Subject: Robot for our 300 mm inspection tools

We build wafer inspection tools and need a wafer handling robot: an arm that takes 300 mm wafers from 25-slot cassettes and sets them down at stations all round it, in clean-room air. We will take 200 a year.

The slots are 10 mm apart. Wafer planes lie between 660 and 910 mm above the robot's base, and station centres up to 540 mm from its axis. Folded, with a wafer, it must turn inside a 600 mm circle, and go on turning either way without unwinding. Between stations it also moves wafers bonded to carriers, so the rated load is 0.5 kg. It lifts at 254 mm/s and turns at 360 degrees a second. It must also count the wafers in a cassette. Nothing may touch a wafer's front or shed particles onto it.

The body stands in a well 310 mm square, open on the plugs' side, that widens to 350 mm round at the top. Our frame offers four M8 screws on 223 x 202 mm, and two 8 mm pins 170 mm apart, 119 mm off centre. Once it stands there, three brackets steady it with M6 screws on a 305 mm circle, 555 mm above its base. Two people carry it in, so 40 kg is the limit.

Our cabinet holds three motor amplifiers at 24 V DC. It connects through a 19-pin round plug (MIL-C-26482, shell 14) and a 50-way D plug. Compressed air, and vacuum at 0.8 bar below atmosphere, are at hand in 6 mm tube. Stops follow category 1 of IEC 60204-1. If power fails, the arm must not sink and the wafer must not come loose.

We aim to pay 15,000 euros each. We take it that you have the usual machine-builder's shop, with grinding, sheet metal, welding, turning, milling and clean assembly, and suppliers for castings, mouldings, extrusions, gears, printed parts, coatings and electronics.

**Design reasoning**

## What the cassette and the stations ask

A wafer is 0.775 mm thick, so a 10 mm pitch leaves 9.2 mm for the blade, its sag and the pick-up stroke. The wafer planes span 250 mm, and the lift needs some more to pass under and over each wafer.

The wrist stays outside the cassette. A clamp ending 74 mm ahead of the wrist, 18 mm of air and the wafer's 150 mm radius put the wafer's centre 242 mm from the wrist. For 540 mm of reach the wrist must travel 298 mm out.

The load cases are 0.5 kg at full reach, an emergency stop at peak torque, a lift run into its end stop, and a power failure. I also allow a 150 N push when the D plug is mated.

## Reaching 540 mm from inside a 600 mm circle

| Choice | Rejected | Taken |
|---|---|---|
| Reach | One slide: an 80 mm carriage on a rail inside the circle stops at 260 mm, so 260 + 242 = 502 mm, too short | Two links of 180 mm |
| Elbow and wrist | Own motors: four axes for three amplifiers, and a dearer robot | Belts from the shoulder |
| Turning and reaching | Reducers: one arcminute of play is 0.17 mm at the wafer | Direct drive |
| Lift | Belt on a 30 mm pulley: 169 N x 15 mm = 2.5 N m just to hold | Ball screw of 10 mm lead: 0.27 N m |
| Grip | Edge gripper: a moving finger in the slot | Vacuum under the wafer |

At full working reach each link stands 4° off the radial line: 2 x 180 x cos 4° + 242 = 601 mm. Folded back with each link 114° from the radial line, the farthest corner lies 260 mm from the axis.

An 80-tooth shoulder pulley drives 40 teeth at the elbow, and 32 fixed teeth there drive 64 at the wrist. The elbow turns twice as far as the upper link and the wrist half of that back, so the fork keeps its heading.

## Lifting 17 kg beside the column

The 149 mm column rises through the body. The ball screw stands 88 mm from its axis, between two size 15 rails on a spine. The moving mass is about 17 kg, or 169 N with the load.

- Motor: 0.5 N m x 2π / 0.010 m x 0.9 = 280 N rated; the peak is 790 N.
- Speed: 254 / 10 = 25.4 rev/s, or 1,524 rpm.
- Brake: 1 N m x 2π / 0.010 m = 628 N against 169 N.
- Rail blocks: 790 N x 88 mm plus 47 N m from the stretched arm (10 N m x 790 / 169), over 63 mm and two rails, is about 920 N a block. They carry 11.4 kN.

The end sensors allow 284 mm of travel, with polyurethane buffers 8 mm beyond each end.

## Two shafts, one inside the other

Two equal housings are stacked in the column, each with a 115 x 25 mm torque motor (4.3 N m, 9 N m peak), a bearing and a 20-bit ring encoder. One housing design used twice helps the price. The upper motor turns the outer shaft and the upper link; the lower one turns the inner shaft and the shoulder pulley. Both together turn the arm, and the upper alone makes it reach.

The load at full reach has 0.5 x 0.60² = 0.18 kg m². With the arm I allow 0.45 kg m². Counting only 9 N m, that gives 20 rad/s², so 360°/s is reached in 0.31 s.

The inner rotor's hub is shrunk onto its shaft, because 0.02 mm of key play at 15 mm radius would be 0.8 mm at the wafer. A pin in the link runs in an arc groove of the pulley and limits reach, while turning stays endless.

## Belts and boxes in the arm

At 9 N m the shoulder belt pulls 9 / 0.0382 = 236 N; it is rated for 260 N. The wrist belt carries the inertia of hand and load, an estimated 385 N in a hard stop. It is therefore an AT3 with close-laid steel cords, rated for 500 N. Eccentric idlers tighten both. The tension they set loads the cords too and isn't in these pulls; the tight run, at set tension plus half the pull, must be checked before release.

The links are 30 and 24 mm deep tubs. Covers screwed down about every 30 mm along their sides make them closed boxes against twist, and keep belt dust away from the wafer. Elbow and wrist each turn on two preloaded angular contact bearings round a hollow post.

## A 4 mm blade between two wafers

The fork is 4 mm thick. Its tip guards lie 1 mm sunk, so together they take 5 of the 9.2 mm and leave 2.1 mm a side. With the arm's own give, the tips sink an estimated 0.8 mm with a wafer and 1.45 mm at rated load. Two set screws and a pivot tilt the fork by about 8 mrad, or 2.8 mm at the tips, to level it.

Three 20 mm O-rings hold 29 N each, 87 N in all. A stop at peak torque is hardest with the arm folded: it pulls an estimated 28 N and twists with 1.3 N m, which together need a friction of about 0.35.

The hand is assembled 43° off the radial line. Before work it is turned against a pin in the wrist pulley, which marks that line, and clamped. A laser sensor on the hand's tail counts the wafers.

## How the pieces are made at 200 a year

| Pieces | Material | Process and what it asks |
|---|---|---|
| Foot plate, flange | 6061-T6 | Milled from plate in two set-ups |
| Spine, carriage | 6061-T6 | Extruded, then milled; one section over the whole length |
| Frame posts | 6061-T6 | Flat bar, cut and tapped |
| Drive housings, column cap | 6061-T6 | Turned; fitting seats bored in one chucking |
| Links | 6061-T6 | Milled from solid; 3.2 mm pocket corners, both joints bored in one set-up |
| Fork, seat, clamp | 6061-T6 | Milled from plate |
| Hubs, pulleys | 7075-T6 | Turned; grooves milled |
| Shafts, joint posts | Stainless 303 | Turned |
| Body covers, sleeve | 5052-H32 | Laser-cut and rolled |
| Connector panel | Stainless 304 | Laser-cut, three bends |
| Line guides | PA12 | Sintered powder; no tool |
| Tip guards | PPSU | Laser-cut |

Cast links would need tooling, and machining at both joints all the same.

Motors, screw, rails, brake, encoders, bearings, belts, slip ring, sensors, valve and fan are bought.

## Lines inside column and links

Two flat cables and a vacuum tube roll at 29 mm radius between carriage and body. A slip ring with a vacuum passage allows endless turning. From there a 2 mm cable and a 2 mm tube rise through the inner shaft and coil inside the hollow posts, where the coils take the twist.

The vacuum valve is open without current, and a check valve keeps the vacuum if the supply fails.

## Building and servicing

Spine, lift drive and carriage go onto the foot plate, then the two drive modules, sleeve and cap. Panel, posts and flange close the frame. The upper link, forearm and hand follow from above, and the body covers come last.

Brake and lift encoder come out through the foot. A belt is changed without undoing a bearing nut.

## Check against the brief

| Target | Verdict |
|---|---|
| Planes 660 to 910 mm | Met: 643 to 927 mm between sensors |
| Reach 540 mm | Met: 601 mm |
| 600 mm circle | Met: about 520 mm |
| Endless turning | Met: slip ring, and no stop on turning |
| 10 mm slots | To be tested: estimated sag with a wafer 0.8 of 2.1 mm |
| 0.5 kg | To be tested: pad friction |
| 254 mm/s, 360°/s | To be tested; motors sized for both |
| Counting wafers | To be tested |
| Wafer's front, particles | Front untouched; particles to be tested |
| Well | Met: 273 x 258 mm over screw heads in 310 mm, 318 mm in 350 mm at the top |
| Frame screws, pins, brackets, plugs, 6 mm tube | Met: M8 on 223 x 202 mm, pins 170 mm apart and 119 mm off centre, M6 on 305 mm at 555 mm, shell 14 and 50-way sockets, 6 mm fitting. The brackets' angles are to be asked of you |
| Three amplifiers, 24 V | Met for number and voltage: three motors on 24 V. Please confirm peaks of 15.4, 7.5 and 7.5 A |
| 40 kg | Estimated 33 kg; to be weighed |
| Category 1 stop, power failure | Arm stays up: brake 628 N against 169 N. To be tested: the ramp-down, and how long the trapped vacuum lasts. Can your amplifiers' capacitors carry the ramp without mains? |
| 15,000 euros | Not costed; the parts list must be priced at 200 a year. Belts and the shared housing serve it |

Weak spots still open: the brake needs an estimated 7.6 of the 8 mm before the buffers, so the end sensors must move inward; the stroke runs about 17 mm past the wafer planes at each end, and picking up takes only a few of them. The shoulder belt has only a tenth in hand at peak torque, before its set tension; if that takes it past 260 N, it needs an AT3 belt and pulleys. The PPSU guards can hold charge, although the pads drain the wafer, and must change to a static-dissipative plastic.

design.py (build123d, millimetres) builds the pieces and their assembly, and ends with product, the parts list, where each made piece names the folder of its shop programs. Its other words: bodies: what moves as one, the first standing still; joins: how the copies of a body hold; joints: a tree, each at 0 in the pose drawn; stops: copies that meet at the end of a range; couples: gears, screws, belts and cables; cables: drawn only; order: each copy with the way it comes from, and how far; show: about six seconds of the product at work; stands: false if it is held, hung or bolted down; mounted: what a wall, door or bench holds; yearly: how many are made in a year; spec: the ratings, loads, sizes and flows of such a product; drives: what moves each axis; tools: tool points with their payload; unit: two parts of one bought reducer or screw. Part 1 of 5:

FILE: design.py
"""Three-axis robot for 300 mm wafers: ball-screw lift, two direct-drive motors in the column, belt-coupled arm."""

import math
from functools import cache

from build123d import *


# ---------------------------------------------------------------- sizes

# Screws by thread: ISO 261 pitch, ISO 273 clearance, ISO 4762 head and key, counterbore
PITCH = {2: 0.4, 3: 0.5, 4: 0.7, 5: 0.8, 6: 1}
CLEAR = {2: 2.4, 3: 3.4, 4: 4.5, 5: 5.5, 6: 6.6}
HEAD = {2: 3.8, 3: 5.5, 4: 7, 5: 8.5, 6: 10}
KEY = {2: 1.5, 3: 2.5, 4: 3, 5: 4, 6: 5}
COUNTERBORE = {2: 4.4, 3: 6, 4: 8, 5: 10, 6: 11}
SUNK_HEAD, SINK = 2.24, 0.1  # ISO 10642 head over thread; how far it lies under the face
EDGE, LEAD_IN = 0.5, 0.3
PILOT_PLAY, REGISTER_PLAY, BOND, PRESS = 0.04, 0.1, 0.05, 0.02  # on the diameter
END_GAP = 0.2  # at the one of two stacked faces that must not seat

RADIAL_AZ, FOLD, FORK_AZ = 135, 89, 92  # the arm's radial line, the upper link's angle to it, the fork's heading
LIFT_RANGE, REACH_RANGE = (-269, 31), (-85, 50)
UPPER_AZ, FORE_AZ = RADIAL_AZ + FOLD, RADIAL_AZ - FOLD

# Can
CAN_R, FLAT_Y, SKIN = 136.5, 125, 1.5
CREASE_R, CREASE_LAND, SEAM = 3, 2, 0.6
FOOT_T, FOOT_CUT = 10, (100, 91)  # where the cut corners leave the long and the short side
SHELL_Z, BAND_Z, BAND_TOP = 10.4, 475, 534
COVER_SCREW_X, COVER_SLOT, SLOT_MOUTH = 9.5, 4.6, 4.8
SHELL_SCREW_Z, BAND_SCREW_Z = (114.5, 424), 502
SEAM_HOLE_D, SEAM_HOLE_Z = 6, (18, 524)  # in the sensor post, behind the seam
NOTCH_W, NOTCHES = 8.5, ((403, 28), (278, 11))  # height, and centre of the round end
WINDOW_Y, WINDOW_Z, WINDOW_R = (-54, 27), (33, 163), 5
FAN_Z, FAN_SIZE, FAN_T, FAN_PITCH, FAN_OPENING, FAN_OPENING_R = 66, 80, 25, 71.5, 76, 26
VENT_W, VENT_L, VENT_X, VENT_PITCH, VENT_ROW, VENTS = 2.6, 23, 4, 4.5, 25.7, 8
MOUNT_HOLE, MOUNT_AT = 9, (111.5, 101)  # M8 to the tool's frame
LOCATOR_D, LOCATOR_SLOT, LOCATOR_AT = 8, 15, (119, 85)  # a hole and a slot for the frame's two pins

# Flange
FLANGE_D, FLANGE_Z, FLANGE_T, FLANGE_BORE = 318, 543, 12, 151
STEP_H, STEP_PLAY = 13, 0.2
LEVEL_PCD, LEVEL_AZ, LEVEL_POCKET, LEVEL_DEPTH = 305, 30, 22, 4
HOLLOW_R, HOLLOW_X, HOLLOW_INNER_R, HOLLOW_SCREW_R, HOLLOW_CORNER = 116, 70, 92, 33, 9
SEAL_ID, SEAL_OD, SEAL_T, SEAL_ROOM, SEAL_DEPTH = 150, 158, 2, 160, 2.4
RETAINER_ID, RETAINER_OD, RETAINER_PCD = 152, 176, 168

# Frame behind the covers
FRAME_H = FLANGE_Z - STEP_H - FOOT_T
POST_T, SENSOR_POST_W, FAN_POST_W, POST_BOLT_X, POST_TAP = 10, 80, 100, 30, 13
POST_Y = FLAT_Y - SKIN - POST_T / 2
POST_FACE = POST_Y - POST_T / 2
SPINE_R, SPINE_WALL, PAD_X, PAD_Y, PAD_SHOULDER = 133.5, 7.5, 72, (70, 98), 2.5
SPINE_BOLTS, SPINE_DOWEL, SPINE_BOSS, SPINE_TAP = ((91, 80), (119, 40)), (102, 75.5), 7, 14
DOWEL_D, DOWEL_L, DOWEL_HOLE, DOWEL_SLOT, REAM_STOCK, REAM_RUN_OUT, DRILL_POINT = 5, 16, 9, 7, 0.2, 0.6, 0.3
RAIL_Y, RAIL_Z, RAIL_L, RAIL_W, RAIL_H, RAIL_PITCH, RAIL_HOLES, RAIL_SINK, RAIL_TAP = 86, 90, 440, 15, 15, 60, 8, 5.3, 8  # size 15 profile rail
BLOCK_H, BLOCK_W, BLOCK_L, BLOCK_STEEL, BLOCK_PITCH, BLOCK_GAP = 28, 34, 61.4, 39.4, 26, 4.3
SENSOR_Z, SENSOR_X, SENSOR_PITCH = (403, 278, 98), 17, 17  # top, home, bottom; the end sensors trip 8 before the bumpers, and the brake needs 7.6
BUMPER_D, BUMPER_H, BUMPER_STUD, BUMPER_TAP, LOW_BUMPER, TOP_BUMPER = 16, 12, 10, 11.5, (38, 62), (38, 90)  # a pair gives 3.3 at full speed and peak force; 6 are free
CLAMP_PITCH, CLAMP_T, CLAMP_W, CLAMP_GAP, POST_CLAMP_X, POST_CLAMP_Z = 38, 8, 10, 3, -17, (330, 200)
GUIDE_X, GUIDE_T, GUIDE_W, GUIDE_L, GUIDE_LEG, GUIDE_BOLT_X, GUIDE_CLAMP_Z, LOOP_Y = -126, 2, 58, 340, 12, -120, 360, 2
POWER_PLUG, POWER_PITCH, POWER_EAR, LIFT_PLUG_AT, LOOP_PLUG_AT = (28, 15), 5.08, (7, 4), (0, -80), (-20, 330)  # length and height; on the foot, on the fan post
EARTH_AT = (-72, 70)

# Connector panel
PANEL_X, PANEL_Y, PANEL_TOP, PANEL_T, PANEL_R = -111, (-66, 40), 165, 1.5, 1.5
PANEL_BACK = PANEL_X + PANEL_T
WING_X, WING_SCREW_Z, PANEL_POST, PANEL_POST_X, PANEL_POST_PITCH, PANEL_POST_TAP = -83, (45, 150), (20, 10, 150), -95, 11, 11.5
SHELF_Z, SHELF_R = 29, 134
DSUB_AT, DSUB_PITCH, DSUB_CUT, DSUB_CUT_R, DSUB_FLANK = (-12, 150), 61.1, (56.3, 14.1), 3.4, 80  # D-subminiature, IEC 60807-3, shell size 5, mounted from behind
ROUND_AT, ROUND_PITCH, ROUND_CUT, BAYONET_D = (5, 86), 23, 25, 24.3  # MIL-C-26482, shell size 14, mounted from behind
ROUND_FLANGE, ROUND_FLANGE_T, ROUND_BARREL, ROUND_REAR = 28.6, 1.6, 11.5, 14  # its plug locks if no more than 2.2 lies on the flange: the panel, and flush studs
LAMP_AT, LAMP_D = ((-30, 130), (-30, 118.5)), 5
SWITCH_AT, SPARE_AT, SWITCH_CUT = (-32.5, 50.5), (6.5, 50.5), 31
INLET_AT, INLET_CUT = (-34, 83), 13
STUD_AT, STUD_PITCH = (-31, 76.5), (25, 10)
BLANK_SIZE, BLANK_R = 37, 2
MANIFOLD, MANIFOLD_Z, OUTLET_Y, OUTLET_Z, VALVE_PORT_X, VALVE_BOLT_Y, PORT_D = (20, 34, 24), 68, -27, (85, 74), 8.5, (-45.5, -22.5), 2
VENT_AT = (-41, 87.5)  # the valve lets air in here to release the wafer
RESTRICTOR_L, RESTRICTOR_BORE, RESTRICTOR_SINK = 4, 0.4, 0.3  # an M3 orifice screw between inlet and valve

# Lift drive; from the floor up: encoder, brake, brake plate, locknut, motor, bearings
SCREW_X, SCREW_D, SCREW_LEAD, SCREW_JOURNAL, SCREW_TAIL, SCREW_TOP, SCREW_TAP = 88, 16, 10, 12, 8, 536, 9.5
NUT_D, NUT_L, NUT_FLANGE, NUT_FLANGE_T, NUT_FLATS, NUT_PCD, NUT_ROOM = 28, 57, 48, 10, 40, 38, 1
LIFT_D, LIFT_PCD, LIFT_SPIGOT, STAND_Z, STAND_BORE, STAND_WINDOW, SERVICE_D = 73, 66.5, 2, 8, 57, (26, 40), 57.4
BRAKE_Z, BRAKE_D, BRAKE_L, BRAKE_PCD, BRAKE_BORE, BRAKE_KEY, BRAKE_PLATE_T = 52, 56, 29, 48, 15, (2, 2, 8), 8  # it hangs under its plate
BRAKE_HUB, TAIL_WASHER_D = (12.5, 10), 14  # a hexagon: across flats, length
ENCODER_PLATE_T, ENCODER_RIM, LIFT_ENCODER_D, LIFT_ENCODER_L, LIFT_ENCODER_PCD = 4, 1.5, 40, 13, 32
LIFT_MOTOR = dict(od=60, stack=10, overhang=4.5, gap_d=43, bore=33, rim=1.8, slots=18, poles=20)
LIFT_HUB_Z, LOCKNUT_H, LIFT_STATOR_Z, LIFT_KEY, LIFT_KEY_Z = 62, 6, 71, (4, 4, 16), 76
LIFT_BEARING, LIFT_BEARING_Z, LIFT_ROOF_Z, LIFT_NOTCH = (12, 28, 8), 90, 94, 13
LIFT_BOSS, LIFT_CAP_PCD, LIFT_CAP_BORE, LIFT_CAP_T, LIFT_CAP_TAP = 42, 35, 24, 3, 6.5
STAND_TOP, LIFT_Z, SCREW_SHOULDER = BRAKE_Z + LIFT_SPIGOT, BRAKE_Z + BRAKE_PLATE_T - LIFT_SPIGOT, LIFT_BEARING_Z + 2 * LIFT_BEARING[2]
ENCODER_PLATE_Z = BRAKE_Z - BRAKE_L - ENCODER_PLATE_T
LIFT_ENCODER_Z = ENCODER_PLATE_Z - LIFT_ENCODER_L

# Carriage
CARRIAGE_Z, CARRIAGE_H, CARRIAGE_D, CARRIAGE_BORE, CARRIAGE_BOSS = 379, 130, 130, 116, 4.5
EAR_X, EAR_T, EAR_Y, EAR_PAD_Y, BLOCK_Z = PAD_X - BLOCK_H, 12, 104, 66, (20, 83)
FAN_NOTCH_Y, FAN_NOTCH_H, FAN_NOTCH_R, FINGER_W, FINGER_Z, FINGER_R = 88, 3, 8, 90, (12, 62), 9
LUG_X, LUG_W, LUG_H, LUG_CUT = 108, 50, 60, 66
CLAMP_PAD_W, CARRIAGE_CLAMP_Z, CABLE_GATE_Y, CABLE_GATE_H = 48, 99, (-14, 21), 24
FLAG_BOLT_X, FLAG_BOLT_Y, FLAG_Y, FLAG_TIP_Y, FLAG_Z = 38, (-80, -91), (-95, -76), -106, (-20, 1)
FLOOR_T, FLOOR_R, FLOOR_X, FLOOR_BOLTS = 2, 71, (-64, 24), (1, 2, 3)
SLIP_D, SLIP_H, SLIP_PCD, SLIP_SPIGOT, SLIP_SEAT, SLIP_FLOAT, SLIP_SLOT = 45, 100, 34, 20, 15, 1.5, (8, 5.8)

# Column
COLUMN_D, SLEEVE_T, SLEEVE_TOP, SLEEVE_SEAM_AZ, SLEEVE_SEAM, SLEEVE_SCREW_AZ, SLEEVE_SINK = 149, 3, 824, 65, 0.3, 49, 0.35
CAP_TOP = 828.5
COLUMN_Z = CARRIAGE_Z + CARRIAGE_H
SLEEVE_Z = COLUMN_Z + 0.5
HOUSING_H, HOUSING_D, WAIST_D, ROOM_D, REGISTER_D, REGISTER_H, SPIGOT_H = 155, COLUMN_D - 2 * SLEEVE_T, 123, 112, 118, 4, 3
FOOT_FLANGE, LAND_Z, LAND_H, TOP_FLANGE, WEB_Z, STATOR_Z = 8, 96, 14, 12, (20, 34), 48
BOLT_PCD, BOLT_AZ, BOLTS, ACCESS_D = 132, 7, 5, 7.6
DUCT_AZ, DUCT_W, DUCT_R, DUCT_CORNER, LEAD_HOLE_D, LEAD_HOLE_Z = 169, 26, 62, 8.2, 20, 123
READER_R, READER_PITCH, READER_T, SCALE_D, JOURNAL_END, RING_PCD = 47, 22, 10, 76, 12, 43
TORQUE_MOTOR = dict(od=115, stack=25, overhang=6.5, gap_d=87, bore=72, rim=2.8, slots=24, poles=28)
WEB_BEARING, CAP_BEARING, SHOULDER_BEARING = (50, 65, 7), (60, 78, 10), (30, 42, 7)
WAVE_OD, WAVE_ID, WAVE_T, WAVE_H, WAVES = 55.5, 50.5, 0.6, 2.8, 4  # 4.2 high when free
OUTER_BORE, OUTER_WAIST, OUTER_COLLAR, ROTOR_SHOULDER_R, LINK_PCD = 36, 46, 6, 38.5, 51
INNER_Z, INNER_TOP, INNER_D, INNER_BORE, INNER_PCD, INNER_SET_Z = 485, 846.5, 34, 18, 24, 492
PULLEY_PIN, PULLEY_PIN_HOLE = (3, 8), 5.5
HUB_TOP, HUB_BOSS, INNER_KEY, INNER_KEY_Z = 87, 48, (8, 7, 25), 580.5
SHRINK, SHRINK_L = 0.05, 35  # the hub on the inner shaft, H7/u6: friction alone carries 100 N m, against 9 at the peak
UPPER_HOUSING_Z = COLUMN_Z + HOUSING_H
CAP_Z = UPPER_HOUSING_Z + HOUSING_H

# Links
LINK, SHOULDER_R, LINK_R = 180, 46.5, 37
UPPER_Z, UPPER_H, FORE_Z, FORE_H = 830, 30, 861.5, 24
OVAL_D, OVAL_L, OVAL_T, OVAL_PLAY = 36, 50, 0.8, 0.3
GAUGE_D, UPPER_GAUGE, FORE_GAUGE = 3.5, (137, 15), (133, 12)  # along the link, over its underside
UPPER_IDLERS, FORE_IDLERS, SPARE_HOLES = [(121, -25), (117, 21)], [(77, 14.5)], ((144, -23), (207, 0))
LINK_WALL, LINK_FLOOR, LID_T, LID_RIM, LID_PLAY, LID_SCREW_IN, LID_BOSS, POCKET_R = 3, 6, 2, 1.3, 0.3, 4.5, 3, 3.2
UPPER_FLOOR, FORE_ROOT_WALL, IDLER_ROOM, POST_ROOM = 11, 11, 34, 36  # against twist, all metal stays that the belts and idlers leave room for
UPPER_LID_X, FORE_LID_X, LID_END_AZ = (*range(20, 133, 28), 146, LINK), (*range(0, 133, 33), 146), 45  # close screws make each link a shut box
LID_SPLIT = 139  # the covers part short of the next link
CHANNEL_W, CHANNEL_DEPTH, CHANNEL_HOLE = 10, 4.5, (42, 60)

# Sensor cable and vacuum tube in the arm, and their guides over the pulleys
LINE_D, LINE_Y, COIL_R, COIL_PITCH, LINER_BORE, LINER_PRESS = 2, 1.1, 6, 5.5, 15, 0.09
SHOULDER_GUIDE = dict(height=UPPER_H - UPPER_FLOOR - LID_T - 0.4, start=44, lane=0, eye=14)
ELBOW_GUIDE = dict(height=FORE_H - LINK_FLOOR - LID_T - 0.4, start=24, lane=-COIL_R, eye=20)
TONGUE_T, TONGUE_WALL, TROUGH_DEPTH, LINE_DEPTH = 3.2, 3, 2.4, 1.3
TRAY_L, TRAY_W, TRAY_Y, TRAY_WALL, TRAY_DEPTH, TRAY_SCREW_IN, TRAY_SEAT, TRAY_TAP = 36, 13, -2, 1, 4.4, 4, 4.8, 3.8
ARM_PLUG, ARM_PLUG_Y = (14, 6, 4), -4.3
BEARING_PILOT, SHOULDER_HOLE, STOP_R, STOP_D, STOP_L, STOP_OVER = 2, 38, 31.5, 6, 16, 6

# Arm joints; belt and grooves are HTD 3M in the upper link, and AT3 in the forearm
BELT_PITCH, BELT_W, GROOVE_D, GROOVE_TIP_R, TOOTH_W = 3, 9, 2, 0.25, 10
HTD_3M = dict(back=0.8, pld=0.381, depth=1.28, flank=None, tooth=((0.35, 1.15), (0.65, 0.94), (0.88, 0.55), (1.1, 0)))
AT3 = dict(back=0.6, pld=0.205, depth=1.4, flank=25, tooth=((0.56, 1.1), (0.72, 1.05), (0.83, 0.93), (1.26, 0)))  # the groove's floor is the cutter's round
SHOULDER_TEETH, ELBOW_TEETH, POST_TEETH, WRIST_TEETH, UPPER_BELT, FORE_BELT = 80, 40, 32, 64, 183, 170
TOOTH_FORM = {SHOULDER_TEETH: HTD_3M, ELBOW_TEETH: HTD_3M, POST_TEETH: AT3, WRIST_TEETH: AT3}
IDLER_FOOT = 1.5  # from a link's floor to its idlers' bearings, and to the pulleys' teeth
UPPER_TEETH_Z, FORE_TEETH_Z = UPPER_Z + UPPER_FLOOR + IDLER_FOOT, FORE_Z + LINK_FLOOR + IDLER_FOOT
POST_TOOTH_W, POST_RIM_T, POST_RIM, WRIST_RIM_T, WRIST_RIM = 9.7, 0.8, 2, 1, 1.8  # the forearm belt's flanges: over it at the elbow, under it at the wrist
ARM_BEARING, IDLER_BEARING, PRELOAD = (20, 32, 7), (15, 24, 5), 0.01  # a spacer is this much shorter than its hub's shoulder: 150 N
RING_PLAY = 0.02  # the thin outer rings slide in and are bonded, so that no fit closes their raceways and adds to the preload
POST_BORE, POST_PILOT, POST_FLANGE, POST_FLANGE_T, POST_SHOULDER, POST_PCD = 16, 18, 34, 5, 23, 27
POST_PITCH, POST_THREAD_L, POST_NUT_D, POST_NUT_H, POST_NUT_SLOT = 0.75, 4.5, 23.5, 3, (2, 1)  # M20 x 0.75
POST_KEY, POST_KEY_X, POST_KEY_Z, POST_KEYWAY, POST_SKIRT = (2, 2, 8), 8.8, 33.5, 11, 23.8
ELBOW_POST_H, ELBOW_SEAT, WRIST_POST_H, WRIST_SEAT = 43, 6.5, 25, 6
HUB_D, HUB_SPIGOT, HUB_PCD, HUB_SPIGOT_H, HUB_RELIEF = 51, 36, 44, 3, 28
WRIST_NECK, WRIST_PCD, WRIST_BOLT_AZ, WRIST_SLOT_SPAN = 54, 45, 25, 52
HEADING_PIN, HEADING_HOLE, HEADING_GROOVE, HEADING_STOP_AZ = (3, 8), 5.8, 2.5, 180  # the last: where the pin stands in the hand when the fork is radial
ECCENTRIC, ECCENTRIC_H, ECCENTRIC_HEAD, ECCENTRIC_HEAD_T, ECCENTRIC_FLATS, ECCENTRIC_FLAT_H, ECCENTRIC_HOLE = 4.5, 14, 17.5, 2.5, 15, 2, 3.2

# Hand: x runs from the wrist axis to the tips
WRIST_Z, WRIST_T, TAIL_T, TAIL_L, TAIL_R = 886.5, 7.5, 4, 110, 5
MAPPER, MAPPER_FACE, MAPPER_CUT, MAPPER_EYE, MAPPER_EYE_Z, MAPPER_BOLTS = (72, 78, 18), -112, 7, 20, 10.5, ((-95, -8), (-55, 8))
MAPPER_PLUG_AT, BOOT_X, BOOT_L, BOOT_RISE, MAPPER_LAMPS = (-10, 7), 3.5, 14, 60, ((-64, -36), (-60, -36))
BOND_AT, BOND_L, BOND_T = (-29, 0), 9, 0.5  # the tag that earths the hand
TAIL_WINDOW_AT, TAIL_WINDOW = (-56, -18), (24, 11)
WRIST_BORE, WRIST_PILOT_DEPTH = 27, 3.3
WRIST_CAP_D, WRIST_CAP_H, WRIST_CAP_BORE, WRIST_CAP_SPIGOT, WRIST_CAP_ROOF, WRIST_CAP_PRESS = 29, 8, 24.5, 4, 1.5, 0.04
GROMMET_AT, GROMMET_HOLE, GROMMET_D, GROMMET_BORE, GROMMET_LIP, GROMMET_SKIN, LINE_EXIT_AZ = (-5, 0), 10, 14, 7, 2, 0.8, {1: 165, -1: 195}  # tube, cable
SEAT_X, SEAT_W, SEAT_T, SEAT_CUT, CAP_NOTCH_R = (-6, 74), 75, 5, 5, WRIST_CAP_D / 2 + 0.5
PIVOT_AT, PIVOT_D, TILT_GAP, TILT_AT = (33, 0), 6, 0.5, (0, 23)  # the seat stands on a pivot and two set screws, which level the fork by 8 mrad each way
FORK_T, FORK_EDGE, FORK_ROOT, CLAMP_H, CLAMP_EDGE = 4, 0.4, 18, 13, 0.8
FORK_Z = WRIST_Z + WRIST_T + SEAT_T
HUB_BOLTS, FRONT_BOLT, VACUUM_X, KEY_SLOT_W = ((26, 18.5), (4, 31.5)), (56, 27), 30, 4
FORK_PIN, FORK_PIN_AT, FORK_PIN_SLOT, FORK_PIN_CLEAR, FORK_PIN_IN = (3, 14), (22, 25), 4, 3.1, 2  # the pins reach only this far into the fork, so it can tilt
FORK_ROOT_W, FORK_FLARE, FORK_FULL_X, FORK_W = 74, (140, 72), 255, 186
FORK_TIP, TINE_R, TINE_X, GUARD_L, GUARD_T, GUARD_BOLTS = (376, 385), 79, 363, 12, 2, ((-7.5, 3.5), (-10.5, 10.5))
TIP_STEP, TIP_STEP_X = 1, FORK_TIP[0] - GUARD_L / 2 - END_GAP  # the guards lie sunk, so that blade and guard take 5 of the 9.2 between two wafers
EYE_X, EYE_R, BRIDGE_R, EYE_CORNER = 216, 62, 112, 5
RECESS_Y, RECESS_END, RECESS_DEPTH, RECESS_R = (-31, -19), 148, 0.7, 4
WAFER_X, REAR_PAD_X, FRONT_PAD, PAD_ROOM = 242, 132, (300, 75), 19
PAD_BORE, PAD_CORD, PAD_GROOVE_W, PAD_GROOVE_DEPTH = 20, 1.5, 2, 0.9  # each pad is an O-ring, and holds 29 N at 0.8 bar
DUCT_BENDS, FORK_DUCT_W, FORK_DUCT_DEPTH, FORK_LID_W, FORK_LID_T = ((172, 66), (225, FRONT_PAD[1])), 3, 2.5, 9, 1.5

# Depths of blind threads
FLANGE_TAP, CLAMP_TAP, PORT_TAP, VALVE_TAP, LIFT_TAP, BOLT_TAP, FLOOR_TAP = {3: 5.5, 4: 7.5}, 5, 5.5, 4.8, 9.5, 9.5, 7.5
READER_TAP, SLEEVE_TAP, RING_TAP, LINK_TAP, INNER_TAP, HUB_TAP, WRIST_TAP = 7, 6.5, 7, 7.5, 7.5, 6, 7.5

# Boards; sockets: ways, x, y, turn
BOARD_T, PLUG_H, MOTOR_PLUG_H, MOTOR_PLUG_PITCH, MOTOR_PIN_D, HEADER_BODY = 1.6, 8, 16.5, 3.96, 1.7, 0.55  # the last: from a row of pins to the middle of its header
BASE_BOARD_X, BASE_BOARD, BASE_BOARD_HOLES, BASE_STANDOFF = -15, (100, 110), (90, 100), 8
BASE_SOCKETS = {  # no two have the same number of ways, so each plug has one place
    "J1": (16, -40, -19, 270), "J2": (13, -40, 18, 90), "J3": (14, -28, -22, 90), "J4": (6, 40, -22, 90), "J5": (9, 0, -48, 0),
    "J6": (2, -25, 48, 0), "J7": (3, 40, 8, 90), "J8": (5, -28, -48, 0), "J9": (4, -16, -22, 90)}
RING_BOARD_R, RING_BOARD_X, RING_BOARD_HOLES, RING_STANDOFF = (25, 56), -5, ((-13, 46), (-13, -46), (-50, -2)), 8
SIGNAL_AZ, MOTOR_AZ = 225, 135  # the encoder board's sockets lie in rows across these lines: ways, radius, azimuth, way along the row
RING_SIGNALS = {"J1": (14, 47.5, SIGNAL_AZ, 0), "J2": (6, 33, SIGNAL_AZ, -8.5), "J3": (7, 33, SIGNAL_AZ, 8), "J4": (4, 33, 180, 0)}
RING_MOTORS = {"J5": (3, 33.5, MOTOR_AZ, -8.5), "J6": (4, 33.5, MOTOR_AZ, 6.5), "J7": (7, 46, MOTOR_AZ, 0)}
BASE_BOARD_Z, RING_BOARD_Z = FOOT_T + BASE_STANDOFF, CARRIAGE_Z - FLOOR_T + RING_STANDOFF

# ---------------------------------------------------------------- features and patterns

UP, DOWN, EAST, WEST, NORTH, SOUTH = (0, 0, 1), (0, 0, -1), (1, 0, 0), (-1, 0, 0), (0, 1, 0), (0, -1, 0)
STANDING, HANGING = (Align.CENTER, Align.CENTER, Align.MIN), (Align.CENTER, Align.CENTER, Align.MAX)


def polar(r, az):
    return r * math.cos(math.radians(az)), r * math.sin(math.radians(az))


def circle_of(pcd, count, start=0):
    return [polar(pcd / 2, start + 360 * k / count) for k in range(count)]


def both_sides(*points):
    return [(x, side * y) for x, y in points for side in (1, -1)]


def grid(dx, dy, centre=(0, 0)):
    return [(centre[0] + i * dx / 2, centre[1] + j * dy / 2) for i in (-1, 1) for j in (-1, 1)]


def shifted(points, dx, dy=0):
    return [(x + dx, y + dy) for x, y in points]


def facing(points, way):
    """Places whose +Z points along way: out of a hole's mouth, or toward a screw's head."""
    return [Location(Plane(origin=p, z_dir=way)) for p in points]


def level(points, z, way=UP):
    return facing([(x, y, z) for x, y in points], way)


def radial(r, azimuths, z):
    return [Location(Plane(origin=(*polar(r, az), z), z_dir=(*polar(1, az), 0))) for az in azimuths]


def holes(places, d, depth):
    with Locations(*places):
        Cylinder(d / 2, depth, align=HANGING, mode=Mode.SUBTRACT)


def tapped(places, m, depth):
    """Blind thread, with the core hole two pitches deeper."""
    holes(places, m, depth)
    holes(places, m - PITCH[m], depth + 2 * PITCH[m])


def reamed(places, d, depth):
    """Blind hole for a pressed pin, with the point of its pilot drill."""
    holes(places, d - PRESS, depth)
    with Locations(*[place * Pos(0, 0, -depth) for place in places]):
        Cone(0, (d - REAM_STOCK) / 2, DRILL_POINT * (d - REAM_STOCK), align=HANGING, mode=Mode.SUBTRACT)


def counterbored(places, m, depth, head):
    holes(places, CLEAR[m], depth)
    holes(places, COUNTERBORE[m], head)


def sink_d(m, sink=SINK):
    return SUNK_HEAD * m + 2 * sink


def countersunk(places, m, depth, sink=SINK):
    holes(places, CLEAR[m], depth)
    with Locations(*places):
        Cone(1, sink_d(m, sink) / 2, sink_d(m, sink) / 2 - 1, align=HANGING, mode=Mode.SUBTRACT)


def broken(profile):
    """A turned outline of (r, z) corners; a third number chamfers that corner."""
    points = []
    for before, corner, after in zip(profile[-1:] + profile[:-1], profile, profile[1:] + profile[:1]):
        for r, z, *_ in (before, after) if len(corner) == 3 else ():
            share = corner[2] / math.hypot(r - corner[0], z - corner[1])
            points.append((corner[0] + (r - corner[0]) * share, corner[1] + (z - corner[1]) * share))
        points += [corner] * (len(corner) == 2)
    return points


def half_section(profile):
    with BuildSketch(Plane.XZ) as half:
        Polygon(*broken(profile), align=None)
    return half.sketch


def ring_sketch(od, bore):
    with BuildSketch() as ring:
        Circle(od / 2)
        Circle(bore / 2, mode=Mode.SUBTRACT)
    return ring.sketch


def near(shapes, *points):
    return [shapes.sort_by_distance((*p, 0)[:3])[0] for p in points]


def sharp_corners(sketch):
    corners = []
    for vertex in sketch.vertices():
        ways = [edge.tangent_at(end) for edge in sketch.edges() for end in (0, 1) if (edge @ end - Vector(vertex)).length < 1e-4]
        if len(ways) == 2 and abs(ways[0].dot(ways[1])) < 0.99:
            corners.append(vertex)
    return corners


def angle_section(plane, corner, leg_u, leg_v, t, r):
    """Section of a right-angle bend: the outer corner, and the signed lengths of its two legs."""
    (u, v), du, dv = corner, math.copysign(t, leg_u), math.copysign(t, leg_v)
    with BuildSketch(plane) as bend:
        Polygon((u, v), (u + leg_u, v), (u + leg_u, v + dv), (u + du, v + dv), (u + du, v + leg_v), (u, v + leg_v), align=None)
        fillet(near(bend.vertices(), (u + du, v + dv)), r)
        fillet(near(bend.vertices(), (u, v)), r + t)
    return bend.sketch


def in_row(r, az, along):
    """A place on the line across an azimuth, and the turn of that line."""
    return *shifted([polar(r, az)], *polar(along, az + 90))[0], az + 90


def power_plug_holes(ways):
    return circle_of(ways * POWER_PITCH + POWER_EAR[0], 2, 90)


MOUNT_HOLES = grid(2 * MOUNT_AT[0], 2 * MOUNT_AT[1])
SPINE_HOLES, SPINE_DOWELS = both_sides(*SPINE_BOLTS), both_sides(SPINE_DOWEL)
POST_HOLES = grid(2 * POST_BOLT_X, 2 * POST_Y)
LIFT_HOLES, LIFT_CAP_HOLES = circle_of(LIFT_PCD, 4, 45), circle_of(LIFT_CAP_PCD, 4, 45)
BRAKE_HOLES, LIFT_ENCODER_HOLES = circle_of(BRAKE_PCD, 3), circle_of(LIFT_ENCODER_PCD, 2, 90)
PANEL_POSTS = [(PANEL_POST_X, y + side * (PANEL_T + PANEL_POST[1] / 2)) for y, side in zip(PANEL_Y, (1, -1))]
PANEL_POST_HOLES = [hole for post in PANEL_POSTS for hole in shifted(circle_of(PANEL_POST_PITCH, 2), *post)]
WING_HOLES = [place for y, way in zip(PANEL_Y, (SOUTH, NORTH)) for place in facing([(PANEL_POST_X, y, z) for z in WING_SCREW_Z], way)]
BOARD_HOLES = grid(*BASE_BOARD_HOLES, (BASE_BOARD_X, 0))
LEVEL_HOLES, RETAINER_HOLES = circle_of(LEVEL_PCD, 3, LEVEL_AZ), circle_of(RETAINER_PCD, 4, 45)
GUIDE_HOLES = [(GUIDE_BOLT_X, LOOP_Y + side * CLAMP_PITCH / 2) for side in (-1, 1)]
RAIL_HOLE_Z = [RAIL_Z + RAIL_L / 2 + (k - (RAIL_HOLES - 1) / 2) * RAIL_PITCH for k in range(RAIL_HOLES)]
COVER_HOLES = [(side * COVER_SCREW_X, z) for z in (*SHELL_SCREW_Z, BAND_SCREW_Z) for side in (-1, 1)]
SENSOR_HOLES = [(SENSOR_X + side * SENSOR_PITCH / 2, z) for z in SENSOR_Z for side in (-1, 1)]
POST_CLAMP_HOLES = [(POST_CLAMP_X + side * CLAMP_PITCH / 2, z) for z in POST_CLAMP_Z for side in (-1, 1)]
LOOP_CLAMP_Y = [LOOP_Y + side * CLAMP_PITCH / 2 for side in (-1, 1)]
FAN_HOLES = grid(FAN_PITCH, FAN_PITCH, (0, FAN_Z))
DSUB_HOLES = [(DSUB_AT[0] + side * DSUB_PITCH / 2, DSUB_AT[1]) for side in (-1, 1)]
ROUND_HOLES, STUD_HOLES = grid(ROUND_PITCH, ROUND_PITCH, ROUND_AT), grid(*STUD_PITCH, STUD_AT)
BLOCK_HOLES = [p for side in (-1, 1) for z in BLOCK_Z for p in grid(BLOCK_PITCH, BLOCK_PITCH, (side * RAIL_Y, z))]
NUT_HOLES = circle_of(NUT_PCD, 4, 45)
BOLT_HOLES, BOLT_THREADS = circle_of(BOLT_PCD, BOLTS, BOLT_AZ), circle_of(BOLT_PCD, BOLTS, BOLT_AZ + 180)
FLOOR_HOLES, FLAG_HOLES, SLIP_HOLES = [BOLT_HOLES[k] for k in FLOOR_BOLTS], [(FLAG_BOLT_X, y) for y in FLAG_BOLT_Y], circle_of(SLIP_PCD, 3, 180)
SLEEVE_AZ = (SLEEVE_SEAM_AZ - 90, SLEEVE_SEAM_AZ + 90)
SLEEVE_HOLE_AZ = [az + side * SLEEVE_SCREW_AZ for az in SLEEVE_AZ for side in (-1, 1)]
SLEEVE_ROWS = (COLUMN_Z + LAND_Z, UPPER_HOUSING_Z + LAND_Z)
READER_AZ = DUCT_AZ + 180
READER_HOLES = [polar(math.hypot(READER_R, READER_PITCH / 2), READER_AZ + side * math.degrees(math.atan2(READER_PITCH / 2, READER_R))) for side in (-1, 1)]
RING_HOLES, LINK_HOLES, INNER_HOLES = circle_of(RING_PCD, 4, 45), circle_of(LINK_PCD, 6, 30), circle_of(INNER_PCD, 4, 45)
POST_FOOT_HOLES, HUB_HOLES = circle_of(POST_PCD, 4, 45), circle_of(HUB_PCD, 6, 30)
LOW_BUMPERS, TOP_BUMPERS, FORK_PINS = both_sides(LOW_BUMPER), both_sides(TOP_BUMPER), both_sides(FORK_PIN_AT)
LIFT_PLUG_HOLES, LOOP_PLUG_HOLES = shifted(power_plug_holes(3), *LIFT_PLUG_AT), shifted([hole[::-1] for hole in power_plug_holes(7)], *LOOP_PLUG_AT)
SEAM_HOLES, GUARD_HOLES = [(0, z) for z in SEAM_HOLE_Z], both_sides(*shifted(GUARD_BOLTS, FORK_TIP[1], TINE_R))
RING_SOCKETS, MOTOR_SOCKETS = ({name: (ways, *in_row(*place)) for name, (ways, *place) in rows.items()} for rows in (RING_SIGNALS, RING_MOTORS))
WRIST_HOLES, HAND_HOLES, FRONT_HOLES = circle_of(WRIST_PCD, 4, WRIST_BOLT_AZ), both_sides(*HUB_BOLTS), both_sides(FRONT_BOLT)
TILT_HOLES, PAD_AT = both_sides(TILT_AT), [(REAR_PAD_X, 0), *both_sides(FRONT_PAD)]

# ---------------------------------------------------------------- frame and covers


FOOT_SCREWS = {6: SPINE_HOLES, 5: POST_HOLES, 4: [*PANEL_POST_HOLES, *LOW_BUMPERS], 3: shifted(LIFT_HOLES, SCREW_X)}


def foot_outline():
    half = [(FOOT_CUT[0], -FLAT_Y), (CAN_R, -FOOT_CUT[1]), (CAN_R, FOOT_CUT[1]), (FOOT_CUT[0], FLAT_Y)]
    with BuildSketch() as outline:
        Polygon(*half, *[(-x, -y) for x, y in half], align=None)
    return outline.sketch


def locating_slot():
    with BuildSketch() as slot:
        with Locations((LOCATOR_AT[0], -LOCATOR_AT[1])):
            SlotOverall(LOCATOR_SLOT, LOCATOR_D, rotation=90)
    return slot.sketch


def dowel_slot():
    """One dowel of each pair stands in a slot, which takes up the error of their distance."""
    with BuildSketch() as slot:
        with Locations(SPINE_DOWELS[1]):
            SlotOverall(DOWEL_SLOT, DOWEL_D, rotation=90)
    return slot.sketch


def make_foot_plate():
    with BuildPart() as foot:
        extrude(foot_outline(), amount=FOOT_T, dir=UP)
        chamfer(foot.faces().sort_by(Axis.Z)[-1].edges(), EDGE)
        holes(level(MOUNT_HOLES, FOOT_T), MOUNT_HOLE, FOOT_T)
        with Locations(*level(MOUNT_HOLES, FOOT_T)):
            Cone(MOUNT_HOLE / 2 - 1, MOUNT_HOLE / 2 + 1, 2, align=HANGING, mode=Mode.SUBTRACT)
        holes(level([LOCATOR_AT], FOOT_T), LOCATOR_D, FOOT_T)
        extrude(locating_slot(), amount=FOOT_T, dir=UP, mode=Mode.SUBTRACT)
        holes(level([(SCREW_X, 0)], FOOT_T), LIFT_D + REGISTER_PLAY, FOOT_T - STAND_Z)  # pilot of the lift stand
        holes(level([(SCREW_X, 0)], FOOT_T), SERVICE_D, FOOT_T)  # brake and encoder come out here
        holes(level(SPINE_DOWELS[:1], FOOT_T), DOWEL_D, FOOT_T)
        extrude(dowel_slot(), amount=FOOT_T, dir=UP, mode=Mode.SUBTRACT)
        holes(level([EARTH_AT], FOOT_T), 4, FOOT_T)
        holes(level(BOARD_HOLES + LIFT_PLUG_HOLES, FOOT_T), 3, FOOT_T)
        for m, points in FOOT_SCREWS.items():
            countersunk(level(points, 0, DOWN), m, FOOT_T)
    return foot.part


FLANGE_HEAD = {5: 6, 6: 7}  # depth of the counterbores


def flange_step():
    """The band closes on it."""
    with BuildSketch() as step:
        Circle(CAN_R - SKIN - STEP_PLAY)
        Rectangle(FLANGE_D, 2 * (FLAT_Y - SKIN - STEP_PLAY), mode=Mode.INTERSECT)
    return step.sketch


def flange_hollow():
    """Room for the carriage at the top of its stroke."""
    with BuildSketch() as hollow:
        Circle(HOLLOW_R)
        with Locations((HOLLOW_X, 0)):
            Rectangle(FLANGE_D, FLANGE_D, align=(Align.MIN, Align.CENTER), mode=Mode.SUBTRACT)
        Circle(HOLLOW_INNER_R)
        with Locations((SCREW_X, 0)):
            Circle(HOLLOW_SCREW_R)
        fillet(sharp_corners(hollow.sketch_local), HOLLOW_CORNER)
    return hollow.sketch


def make_flange():
    with BuildPart() as flange:
        Cylinder(FLANGE_D / 2, FLANGE_T, align=STANDING)
        chamfer(flange.edges().filter_by(GeomType.CIRCLE), EDGE)
        extrude(flange_step(), amount=STEP_H, dir=DOWN)
        extrude(flange_hollow(), amount=STEP_H, dir=DOWN, mode=Mode.SUBTRACT)
        holes(level([(0, 0)], FLANGE_T), FLANGE_BORE, FLANGE_T)
        holes(level([(0, 0)], 0, DOWN), SEAL_ROOM, SEAL_DEPTH)
        holes(level(LEVEL_HOLES, FLANGE_T), LEVEL_POCKET, LEVEL_DEPTH)
        holes(level(LEVEL_HOLES, FLANGE_T), CLEAR[6], FLANGE_T)
        counterbored(level(SPINE_HOLES, FLANGE_T), 6, FLANGE_T + STEP_H, FLANGE_HEAD[6])
        counterbored(level(POST_HOLES, FLANGE_T), 5, FLANGE_T + STEP_H, FLANGE_HEAD[5])
        holes(level(SPINE_DOWELS[:1], -STEP_H, DOWN), DOWEL_D, DOWEL_HOLE)
        extrude(Plane.XY.offset(-STEP_H) * dowel_slot(), amount=DOWEL_HOLE, dir=UP, mode=Mode.SUBTRACT)
        tapped(level(GUIDE_HOLES, -STEP_H, DOWN), 4, FLANGE_TAP[4])
        tapped(level(RETAINER_HOLES, 0, DOWN), 3, FLANGE_TAP[3])
    return flange.part


def spine_section(stock=0):
    """The extrusion; stock lies on the rail seats."""
    with BuildSketch() as spine:
        Circle(SPINE_R)
        Circle(SPINE_R - SPINE_WALL, mode=Mode.SUBTRACT)
        with Locations(*both_sides((PAD_X - PAD_SHOULDER, sum(PAD_Y) / 2))):
            Rectangle(SPINE_R, PAD_Y[1] - PAD_Y[0], align=(Align.MIN, Align.CENTER))
        with Locations(*both_sides(SPINE_BOLTS[1])):
            Circle(SPINE_BOSS)
        Circle(SPINE_R, mode=Mode.INTERSECT)
        Rectangle(SPINE_R, 2 * PAD_Y[1], align=(Align.MIN, Align.CENTER), mode=Mode.INTERSECT)
        fillet([v for v in sharp_corners(spine.sketch_local) if abs(math.hypot(v.X, v.Y) - SPINE_R + SPINE_WALL) < 0.01], 3)
        with Locations(*both_sides((PAD_X - stock, RAIL_Y + RAIL_W / 2 + stock))):
            Rectangle(2 * PAD_SHOULDER, 2 * RAIL_W, align=(Align.MAX, Align.CENTER), mode=Mode.SUBTRACT)
    return spine.sketch


def make_spine():
    with BuildPart() as spine:
        extrude(spine_section(), amount=FRAME_H, dir=UP)
        tapped(facing([(PAD_X, side * RAIL_Y, z - FOOT_T) for side in (-1, 1) for z in RAIL_HOLE_Z], WEST), 4, RAIL_TAP)
        for z, way in ((0, DOWN), (FRAME_H, UP)):
            tapped(level(SPINE_HOLES, z, way), 6, SPINE_TAP)
            reamed(level(SPINE_DOWELS, z, way), DOWEL_D, DOWEL_HOLE)
    return spine.part


POST_END_X = [(-POST_BOLT_X, 0), (POST_BOLT_X, 0)]


def on_post(points, side):
    """Places on the face of a post that looks along side * y; the points are x and height over the floor."""
    return facing([(x, side * POST_T / 2, z - FOOT_T) for x, z in points], (0, side, 0))


def make_sensor_post():
    with BuildPart() as post:
        Box(SENSOR_POST_W, POST_T, FRAME_H, align=STANDING)
        holes(on_post(COVER_HOLES, 1), 4, POST_T)
        holes(on_post(SENSOR_HOLES, 1), 3, POST_T)
        holes(on_post(SEAM_HOLES, 1), SEAM_HOLE_D, POST_T)
        tapped(on_post(POST_CLAMP_HOLES, 1), 3, CLAMP_TAP)
        for z, way in ((0, DOWN), (FRAME_H, UP)):
            tapped(level(POST_END_X, z, way), 5, POST_TAP)
    return post.part


def make_fan_post():
    with BuildPart() as post:
        Box(FAN_POST_W, POST_T, FRAME_H, align=STANDING)
        with BuildSketch(Plane.XZ):
            with Locations((0, FAN_Z - FOOT_T)):
                RectangleRounded(FAN_OPENING, FAN_OPENING, FAN_OPENING_R)
        extrude(amount=POST_T, both=True, mode=Mode.SUBTRACT)
        holes(on_post(COVER_HOLES + FAN_HOLES, -1), 4, POST_T)
        tapped(on_post(LOOP_PLUG_HOLES, -1), 3, CLAMP_TAP)
        for z, way in ((0, DOWN), (FRAME_H, UP)):
            tapped(level(POST_END_X, z, way), 5, POST_TAP)
    return post.part


CREASE_ARM = CAN_R - CREASE_R - SKIN
SHELL_ARC = math.degrees(math.asin((FLAT_Y - CREASE_R - SKIN) / math.hypot(CREASE_ARM, CREASE_LAND)) - math.atan2(CREASE_LAND, CREASE_ARM))
CREASE_AT = Vector(polar(CREASE_ARM, SHELL_ARC)) + Vector(polar(CREASE_LAND, SHELL_ARC + 90))  # centre of the crease


def shell_section(side):
    """Half of the can: a flat, a crease, the rolled round, a crease, a flat."""
    with BuildSketch() as shell:
        with BuildLine():
            for depth in (0, SKIN):
                r, crease = CAN_R - depth, CREASE_R + SKIN - depth
                for hand in (1, -1):
                    def at(p):
                        return side * Vector(p).X, hand * Vector(p).Y
                    start, end = CREASE_AT + Vector(polar(crease, SHELL_ARC)), CREASE_AT + Vector(0, crease)
                    Line(at(polar(r, SHELL_ARC)), at(start))
                    ThreePointArc(at(start), at(CREASE_AT + Vector(polar(crease, SHELL_ARC / 2 + 45))), at(end))
                    Line(at(end), at((SEAM / 2, FLAT_Y - depth)))
                    if depth:
                        Line(at((SEAM / 2, FLAT_Y)), at((SEAM / 2, FLAT_Y - SKIN)))
                ThreePointArc(at(polar(r, SHELL_ARC)), at((r, 0)), at(polar(r, -SHELL_ARC)))
        make_face()
    return shell.sketch

def seam_slots(slots, width):
    """Slots that open to the seam with a flared mouth; each is a height and the centre of its round end."""
    with BuildSketch() as cut:
        for z, x in slots:
            with Locations((0, z)):
                SlotCenterToCenter(2 * x, width)
                RegularPolygon(SLOT_MOUTH + (width - COVER_SLOT) / 2, 4)
    return cut.sketch


def vent_slots():
    with BuildSketch() as vents:
        with Locations(*[(side * (VENT_X + k * VENT_PITCH), FAN_Z + row * VENT_ROW - SHELL_Z) for side in (-1, 1) for k in range(VENTS) for row in (-1, 0, 1)]):
            SlotOverall(VENT_L, VENT_W, rotation=90)
    return vents.sketch


SHELL_H, BAND_H = BAND_Z - SEAM / 2 - SHELL_Z, BAND_TOP - BAND_Z - SEAM / 2
SHELL_SLOTS = [(z - SHELL_Z, COVER_SCREW_X) for z in SHELL_SCREW_Z]
BAND_SLOTS = [(BAND_SCREW_Z - BAND_Z - SEAM / 2, COVER_SCREW_X)]
NOTCH_SLOTS = [(z - SHELL_Z, x) for z, x in NOTCHES]
WINDOW_AZ = [math.degrees(math.asin(y / CAN_R)) for y in WINDOW_Y]


def make_window_shell():
    with BuildPart() as shell:
        extrude(shell_section(-1), amount=SHELL_H, dir=UP)
        extrude(Plane.XZ * seam_slots(SHELL_SLOTS, COVER_SLOT), amount=CAN_R, both=True, mode=Mode.SUBTRACT)
        extrude(Plane.XZ * vent_slots(), amount=CAN_R, dir=NORTH, mode=Mode.SUBTRACT)
        middle, half = 180 - sum(WINDOW_AZ) / 2, math.radians(WINDOW_AZ[1] - WINDOW_AZ[0]) / 2
        for r in (CAN_R - 15, CAN_R + 1):  # the window's sides are radial, as it is cut before rolling
            with BuildSketch(Plane(origin=(*polar(r, middle), sum(WINDOW_Z) / 2 - SHELL_Z), x_dir=(*polar(1, middle + 90), 0), z_dir=(*polar(1, middle), 0))):
                RectangleRounded(2 * r * math.tan(half), WINDOW_Z[1] - WINDOW_Z[0], WINDOW_R)
        loft(ruled=True, mode=Mode.SUBTRACT)
    return shell.part


def make_back_shell():
    with BuildPart() as shell:
        extrude(shell_section(1), amount=SHELL_H, dir=UP)
        extrude(Plane.XZ * seam_slots(SHELL_SLOTS, COVER_SLOT), amount=CAN_R, both=True, mode=Mode.SUBTRACT)
        extrude(Plane.XZ * vent_slots(), amount=CAN_R, dir=NORTH, mode=Mode.SUBTRACT)
        extrude(Plane.XZ * seam_slots(NOTCH_SLOTS, NOTCH_W), amount=CAN_R, dir=SOUTH, mode=Mode.SUBTRACT)
    return shell.part


def make_band_shell():
    with BuildPart() as band:
        extrude(shell_section(1), amount=BAND_H, dir=UP)
        extrude(Plane.XZ * seam_slots(BAND_SLOTS, COVER_SLOT), amount=CAN_R, both=True, mode=Mode.SUBTRACT)
    return band.part


PANEL_BEND = PANEL_R + PANEL_T
SHELF_Y = (WINDOW_Y[0] - 1, WINDOW_Y[1] + 1)
PANEL_LOW = SHELF_Z + PANEL_R + 1  # the face's lower edge beside the shelf


def d_cutout():
    """The plug's shell passes through it, round the socket's."""
    with BuildSketch() as cut:
        Trapezoid(DSUB_CUT[0] - 2 * DSUB_CUT_R, DSUB_CUT[1] - 2 * DSUB_CUT_R, DSUB_FLANK, rotation=180)
        offset(amount=DSUB_CUT_R)
    return cut.sketch


def panel_cutouts():
    """What is cut out of the panel's face, across y and up z."""
    with BuildSketch() as cuts:
        with Locations(DSUB_AT):
            add(d_cutout())
        with Locations(SWITCH_AT, SPARE_AT):
            Rectangle(SWITCH_CUT, SWITCH_CUT)
        for d, points in ((ROUND_CUT, [ROUND_AT]), (INLET_CUT, [INLET_AT]), (LAMP_D, LAMP_AT), (CLEAR[3], DSUB_HOLES), (3, STUD_HOLES + ROUND_HOLES)):
            with Locations(*points):
                Circle(d / 2)
    return cuts.sketch


def make_connector_panel():
    with BuildPart() as panel:
        middle = sum(PANEL_Y) / 2
        for y in PANEL_Y:  # the face, with a wing at each side
            extrude(angle_section(Plane.XY.offset(PANEL_LOW), (PANEL_X, y), WING_X - PANEL_X, middle - y, PANEL_T, PANEL_R), amount=PANEL_TOP - PANEL_LOW, dir=UP)
        shelf = angle_section(Plane.XZ.offset(-SHELF_Y[0]), (PANEL_BACK, SHELF_Z - PANEL_T), -SHELF_R - PANEL_BACK, PANEL_LOW - SHELF_Z + PANEL_T, PANEL_T, PANEL_R)
        extrude(shelf, amount=SHELF_Y[1] - SHELF_Y[0], dir=NORTH)
        Cylinder(SHELF_R, PANEL_TOP, align=STANDING, mode=Mode.INTERSECT)  # the shelf follows the can
        extrude(Plane.YZ.offset(PANEL_X) * panel_cutouts(), amount=PANEL_T, dir=EAST, mode=Mode.SUBTRACT)
        holes(WING_HOLES, CLEAR[4], PANEL_T)
    return panel.part


PANEL_POST_THREADS = facing([(0, PANEL_POST[1] / 2, z - FOOT_T) for z in WING_SCREW_Z], NORTH)


def make_panel_post():
    """Two of them take the push of the plugs."""
    with BuildPart() as post:
        Box(*PANEL_POST, align=STANDING)
        holes(PANEL_POST_THREADS, 4, PANEL_POST[1])
        tapped(level(circle_of(PANEL_POST_PITCH, 2), 0, DOWN), 4, PANEL_POST_TAP)
    return post.part


def make_blanking_plate():
    with BuildPart() as blank:
        with BuildSketch():
            RectangleRounded(BLANK_SIZE, BLANK_SIZE, BLANK_R)
        extrude(amount=SKIN)
    return blank.part


MANIFOLD_AT = (PANEL_BACK, STUD_AT[0], MANIFOLD_Z)
PORT_DEPTH = {"inlet": 11, "outlet": 13.5}


def on_manifold(points, x):
    return [(x, y - MANIFOLD_AT[1], z - MANIFOLD_Z) for y, z in points]


MANIFOLD_OUTLETS = [(OUTLET_Y, z) for z in OUTLET_Z]
VALVE_PORTS = [((VALVE_PORT_X, y - MANIFOLD_AT[1]), MANIFOLD_Z + MANIFOLD[2] - z) for y, z in (INLET_AT, MANIFOLD_OUTLETS[1], VENT_AT)]  # place, depth
RESTRICTOR_AT, RESTRICTOR_CORE = VALVE_PORTS[0]
VALVE_HOLES = [(VALVE_PORT_X, y - MANIFOLD_AT[1]) for y in VALVE_BOLT_Y]


def make_manifold():
    with BuildPart() as manifold:
        Box(*MANIFOLD, align=(Align.MIN, Align.CENTER, Align.MIN))
        holes(facing(on_manifold(STUD_HOLES, 0), WEST), CLEAR[3], MANIFOLD[0])
        for ports, depth in ((facing(on_manifold([INLET_AT], 0), WEST), PORT_DEPTH["inlet"]), (facing(on_manifold(MANIFOLD_OUTLETS, MANIFOLD[0]), EAST), PORT_DEPTH["outlet"])):
            holes(ports, 5, PORT_TAP)
            holes(ports, 5 - PITCH[5], depth)
        holes(facing(on_manifold([VENT_AT], MANIFOLD[0]), EAST), PORT_D, PORT_DEPTH["outlet"])
        for place, depth in VALVE_PORTS[1:]:
            holes(level([place], MANIFOLD[2]), PORT_D, depth)
        holes(level([RESTRICTOR_AT], MANIFOLD[2]), 3, PORT_TAP)
        holes(level([RESTRICTOR_AT], MANIFOLD[2]), 3 - PITCH[3], RESTRICTOR_CORE)
        tapped(level(VALVE_HOLES, MANIFOLD[2]), 2, VALVE_TAP)
    return manifold.part


def make_seal_ring():
    with BuildPart() as ring:
        extrude(ring_sketch(SEAL_OD, SEAL_ID), amount=SEAL_T)
    return ring.part


def make_seal_retainer():
    with BuildPart() as ring:
        extrude(ring_sketch(RETAINER_OD, RETAINER_ID), amount=SKIN)
        holes(level(RETAINER_HOLES, SKIN), CLEAR[3], SKIN)
    return ring.part


GUIDE_TOP, GUIDE_WEB, CLINCH_HOLE = FLANGE_Z - STEP_H, GUIDE_W - 4 * GUIDE_T, 4.2


def make_cable_guide():
    """A channel in which the fixed leg of the rolling loop lies over the whole stroke."""
    with BuildPart() as guide:
        leg = angle_section(Plane.XZ.offset(GUIDE_WEB / 2 - LOOP_Y), (GUIDE_X - GUIDE_T, 0), GUIDE_LEG + GUIDE_T, -GUIDE_L, GUIDE_T, GUIDE_T)
        extrude(leg, amount=GUIDE_WEB, dir=NORTH)
        for side in (-1, 1):
            cheek = angle_section(Plane.XY.offset(-GUIDE_L), (GUIDE_X - GUIDE_T, LOOP_Y + side * GUIDE_W / 2), GUIDE_LEG, -side * GUIDE_W / 2, GUIDE_T, GUIDE_T)
            extrude(cheek, amount=GUIDE_L - GUIDE_LEG, dir=UP)
        holes(level(GUIDE_HOLES, 0), CLEAR[4], GUIDE_T)
        holes(facing([(GUIDE_X, y, GUIDE_CLAMP_Z - GUIDE_TOP) for y in LOOP_CLAMP_Y], EAST), CLINCH_HOLE, GUIDE_T)
    return guide.part


# ---------------------------------------------------------------- lift

STOP_POST_H = CARRIAGE_Z + LIFT_RANGE[0] - BUMPER_H - FOOT_T
STOP_POST_PROFILE = [(0, 0), (BUMPER_D / 2, 0, EDGE), (BUMPER_D / 2, STOP_POST_H, EDGE), (0, STOP_POST_H)]


def make_stop_post():
    with BuildPart() as post:
        revolve(half_section(STOP_POST_PROFILE), Axis.Z)
        tapped(level([(0, 0)], 0, DOWN) + level([(0, 0)], STOP_POST_H), 4, BUMPER_TAP)
    return post.part


STAND_H = STAND_TOP - STAND_Z
STAND_PROFILE = [(STAND_BORE / 2, 0, EDGE), (LIFT_D / 2, 0, EDGE), (LIFT_D / 2, STAND_H, EDGE), (STAND_BORE / 2, STAND_H, EDGE)]


def stand_window():
    """For the leads, and for a feeler gauge in the brake's gap."""
    with BuildSketch() as window:
        RectangleRounded(STAND_WINDOW[0], 2 * STAND_WINDOW[1], 7)
    return window.sketch


def make_lift_stand():
    with BuildPart() as stand:
        revolve(half_section(STAND_PROFILE), Axis.Z)
        extrude(Plane.YZ * stand_window(), amount=LIFT_D, dir=WEST, mode=Mode.SUBTRACT)
        tapped(level(LIFT_HOLES, 0, DOWN) + level(LIFT_HOLES, STAND_H), 3, LIFT_TAP)
    return stand.part


LOCKNUT_ROOM, BRAKE_FACE_T = 28, 3


def brake_plate_profile():
    stand, housing, upper = (STAND_BORE - PILOT_PLAY) / 2, LIFT_MOTOR["od"] / 2, LIFT_Z - BRAKE_Z
    return [(BRAKE_BORE / 2, 0, LEAD_IN), (stand, 0, EDGE), (stand, LIFT_SPIGOT), (LIFT_D / 2, LIFT_SPIGOT, LEAD_IN), (LIFT_D / 2, upper, LEAD_IN), (housing, upper),
            (housing, BRAKE_PLATE_T, EDGE), (LOCKNUT_ROOM / 2, BRAKE_PLATE_T, LEAD_IN), (LOCKNUT_ROOM / 2, BRAKE_FACE_T), (BRAKE_BORE / 2, BRAKE_FACE_T)]


def make_brake_plate():
    """Centres the motor's housing on the stand; the brake's disc rubs on its underside."""
    with BuildPart() as plate:
        revolve(half_section(brake_plate_profile()), Axis.Z)
        holes(level(LIFT_HOLES, BRAKE_PLATE_T), CLEAR[3], BRAKE_PLATE_T)
        holes(level(BRAKE_HOLES, BRAKE_PLATE_T), 3, BRAKE_PLATE_T)
    return plate.part


def encoder_plate_profile():
    stand, case, bore = (STAND_BORE - PILOT_PLAY) / 2, (LIFT_ENCODER_D + PILOT_PLAY) / 2, BRAKE_BORE / 2
    return [(bore, 0), (case, 0), (case, -ENCODER_RIM, LEAD_IN), (stand, -ENCODER_RIM, LEAD_IN), (stand, ENCODER_PLATE_T, EDGE), (bore, ENCODER_PLATE_T, LEAD_IN)]


def make_encoder_plate():
    """Fits the stand's bore, and centres the encoder's case in its rim."""
    with BuildPart() as plate:
        revolve(half_section(encoder_plate_profile()), Axis.Z)
        holes(level(BRAKE_HOLES, ENCODER_PLATE_T), CLEAR[3], ENCODER_PLATE_T + ENCODER_RIM)
        holes(level(LIFT_ENCODER_HOLES, ENCODER_PLATE_T), 3, ENCODER_PLATE_T)
    return plate.part


BRAKE_SPACER_H = BRAKE_Z - BRAKE_HUB[1] - ENCODER_PLATE_Z
BRAKE_SPACER_PROFILE = [(4.1, 0), (SCREW_JOURNAL / 2, 0), (SCREW_JOURNAL / 2, BRAKE_SPACER_H, LEAD_IN), (4.1, BRAKE_SPACER_H)]


def make_brake_spacer():
    """Between the hubs of brake and encoder, which one screw clamps on the ball screw's tail."""
    with BuildPart() as spacer:
        revolve(half_section(BRAKE_SPACER_PROFILE), Axis.Z)
    return spacer.part


TAIL_WASHER_T = 3
TAIL_WASHER_PROFILE = [(CLEAR[4] / 2, 0), (TAIL_WASHER_D / 2, 0), (TAIL_WASHER_D / 2, TAIL_WASHER_T, LEAD_IN), (CLEAR[4] / 2, TAIL_WASHER_T)]


def make_tail_washer():
    with BuildPart() as washer:
        revolve(half_section(TAIL_WASHER_PROFILE), Axis.Z)
    return washer.part


LIFT_H, LIFT_ROOF = SCREW_SHOULDER - END_GAP - LIFT_Z, LIFT_ROOF_Z - LIFT_Z


def lift_housing_profile():
    stator, shoulder, seat = (LIFT_MOTOR["od"] + BOND) / 2, LIFT_STATOR_Z + LIFT_MOTOR["stack"] - LIFT_Z, LIFT_BEARING_Z - LIFT_Z
    return [(stator, 0, EDGE), (LIFT_D / 2, 0, EDGE), (LIFT_D / 2, LIFT_ROOF, EDGE), (LIFT_BOSS / 2, LIFT_ROOF), (LIFT_BOSS / 2, LIFT_H, EDGE), (LIFT_BEARING[1] / 2, LIFT_H, LEAD_IN),
            (LIFT_BEARING[1] / 2, seat), (LIFT_CAP_BORE / 2, seat), (LIFT_CAP_BORE / 2, seat - 2), (stator - 1, seat - 2), (stator - 1, shoulder), (stator, shoulder)]
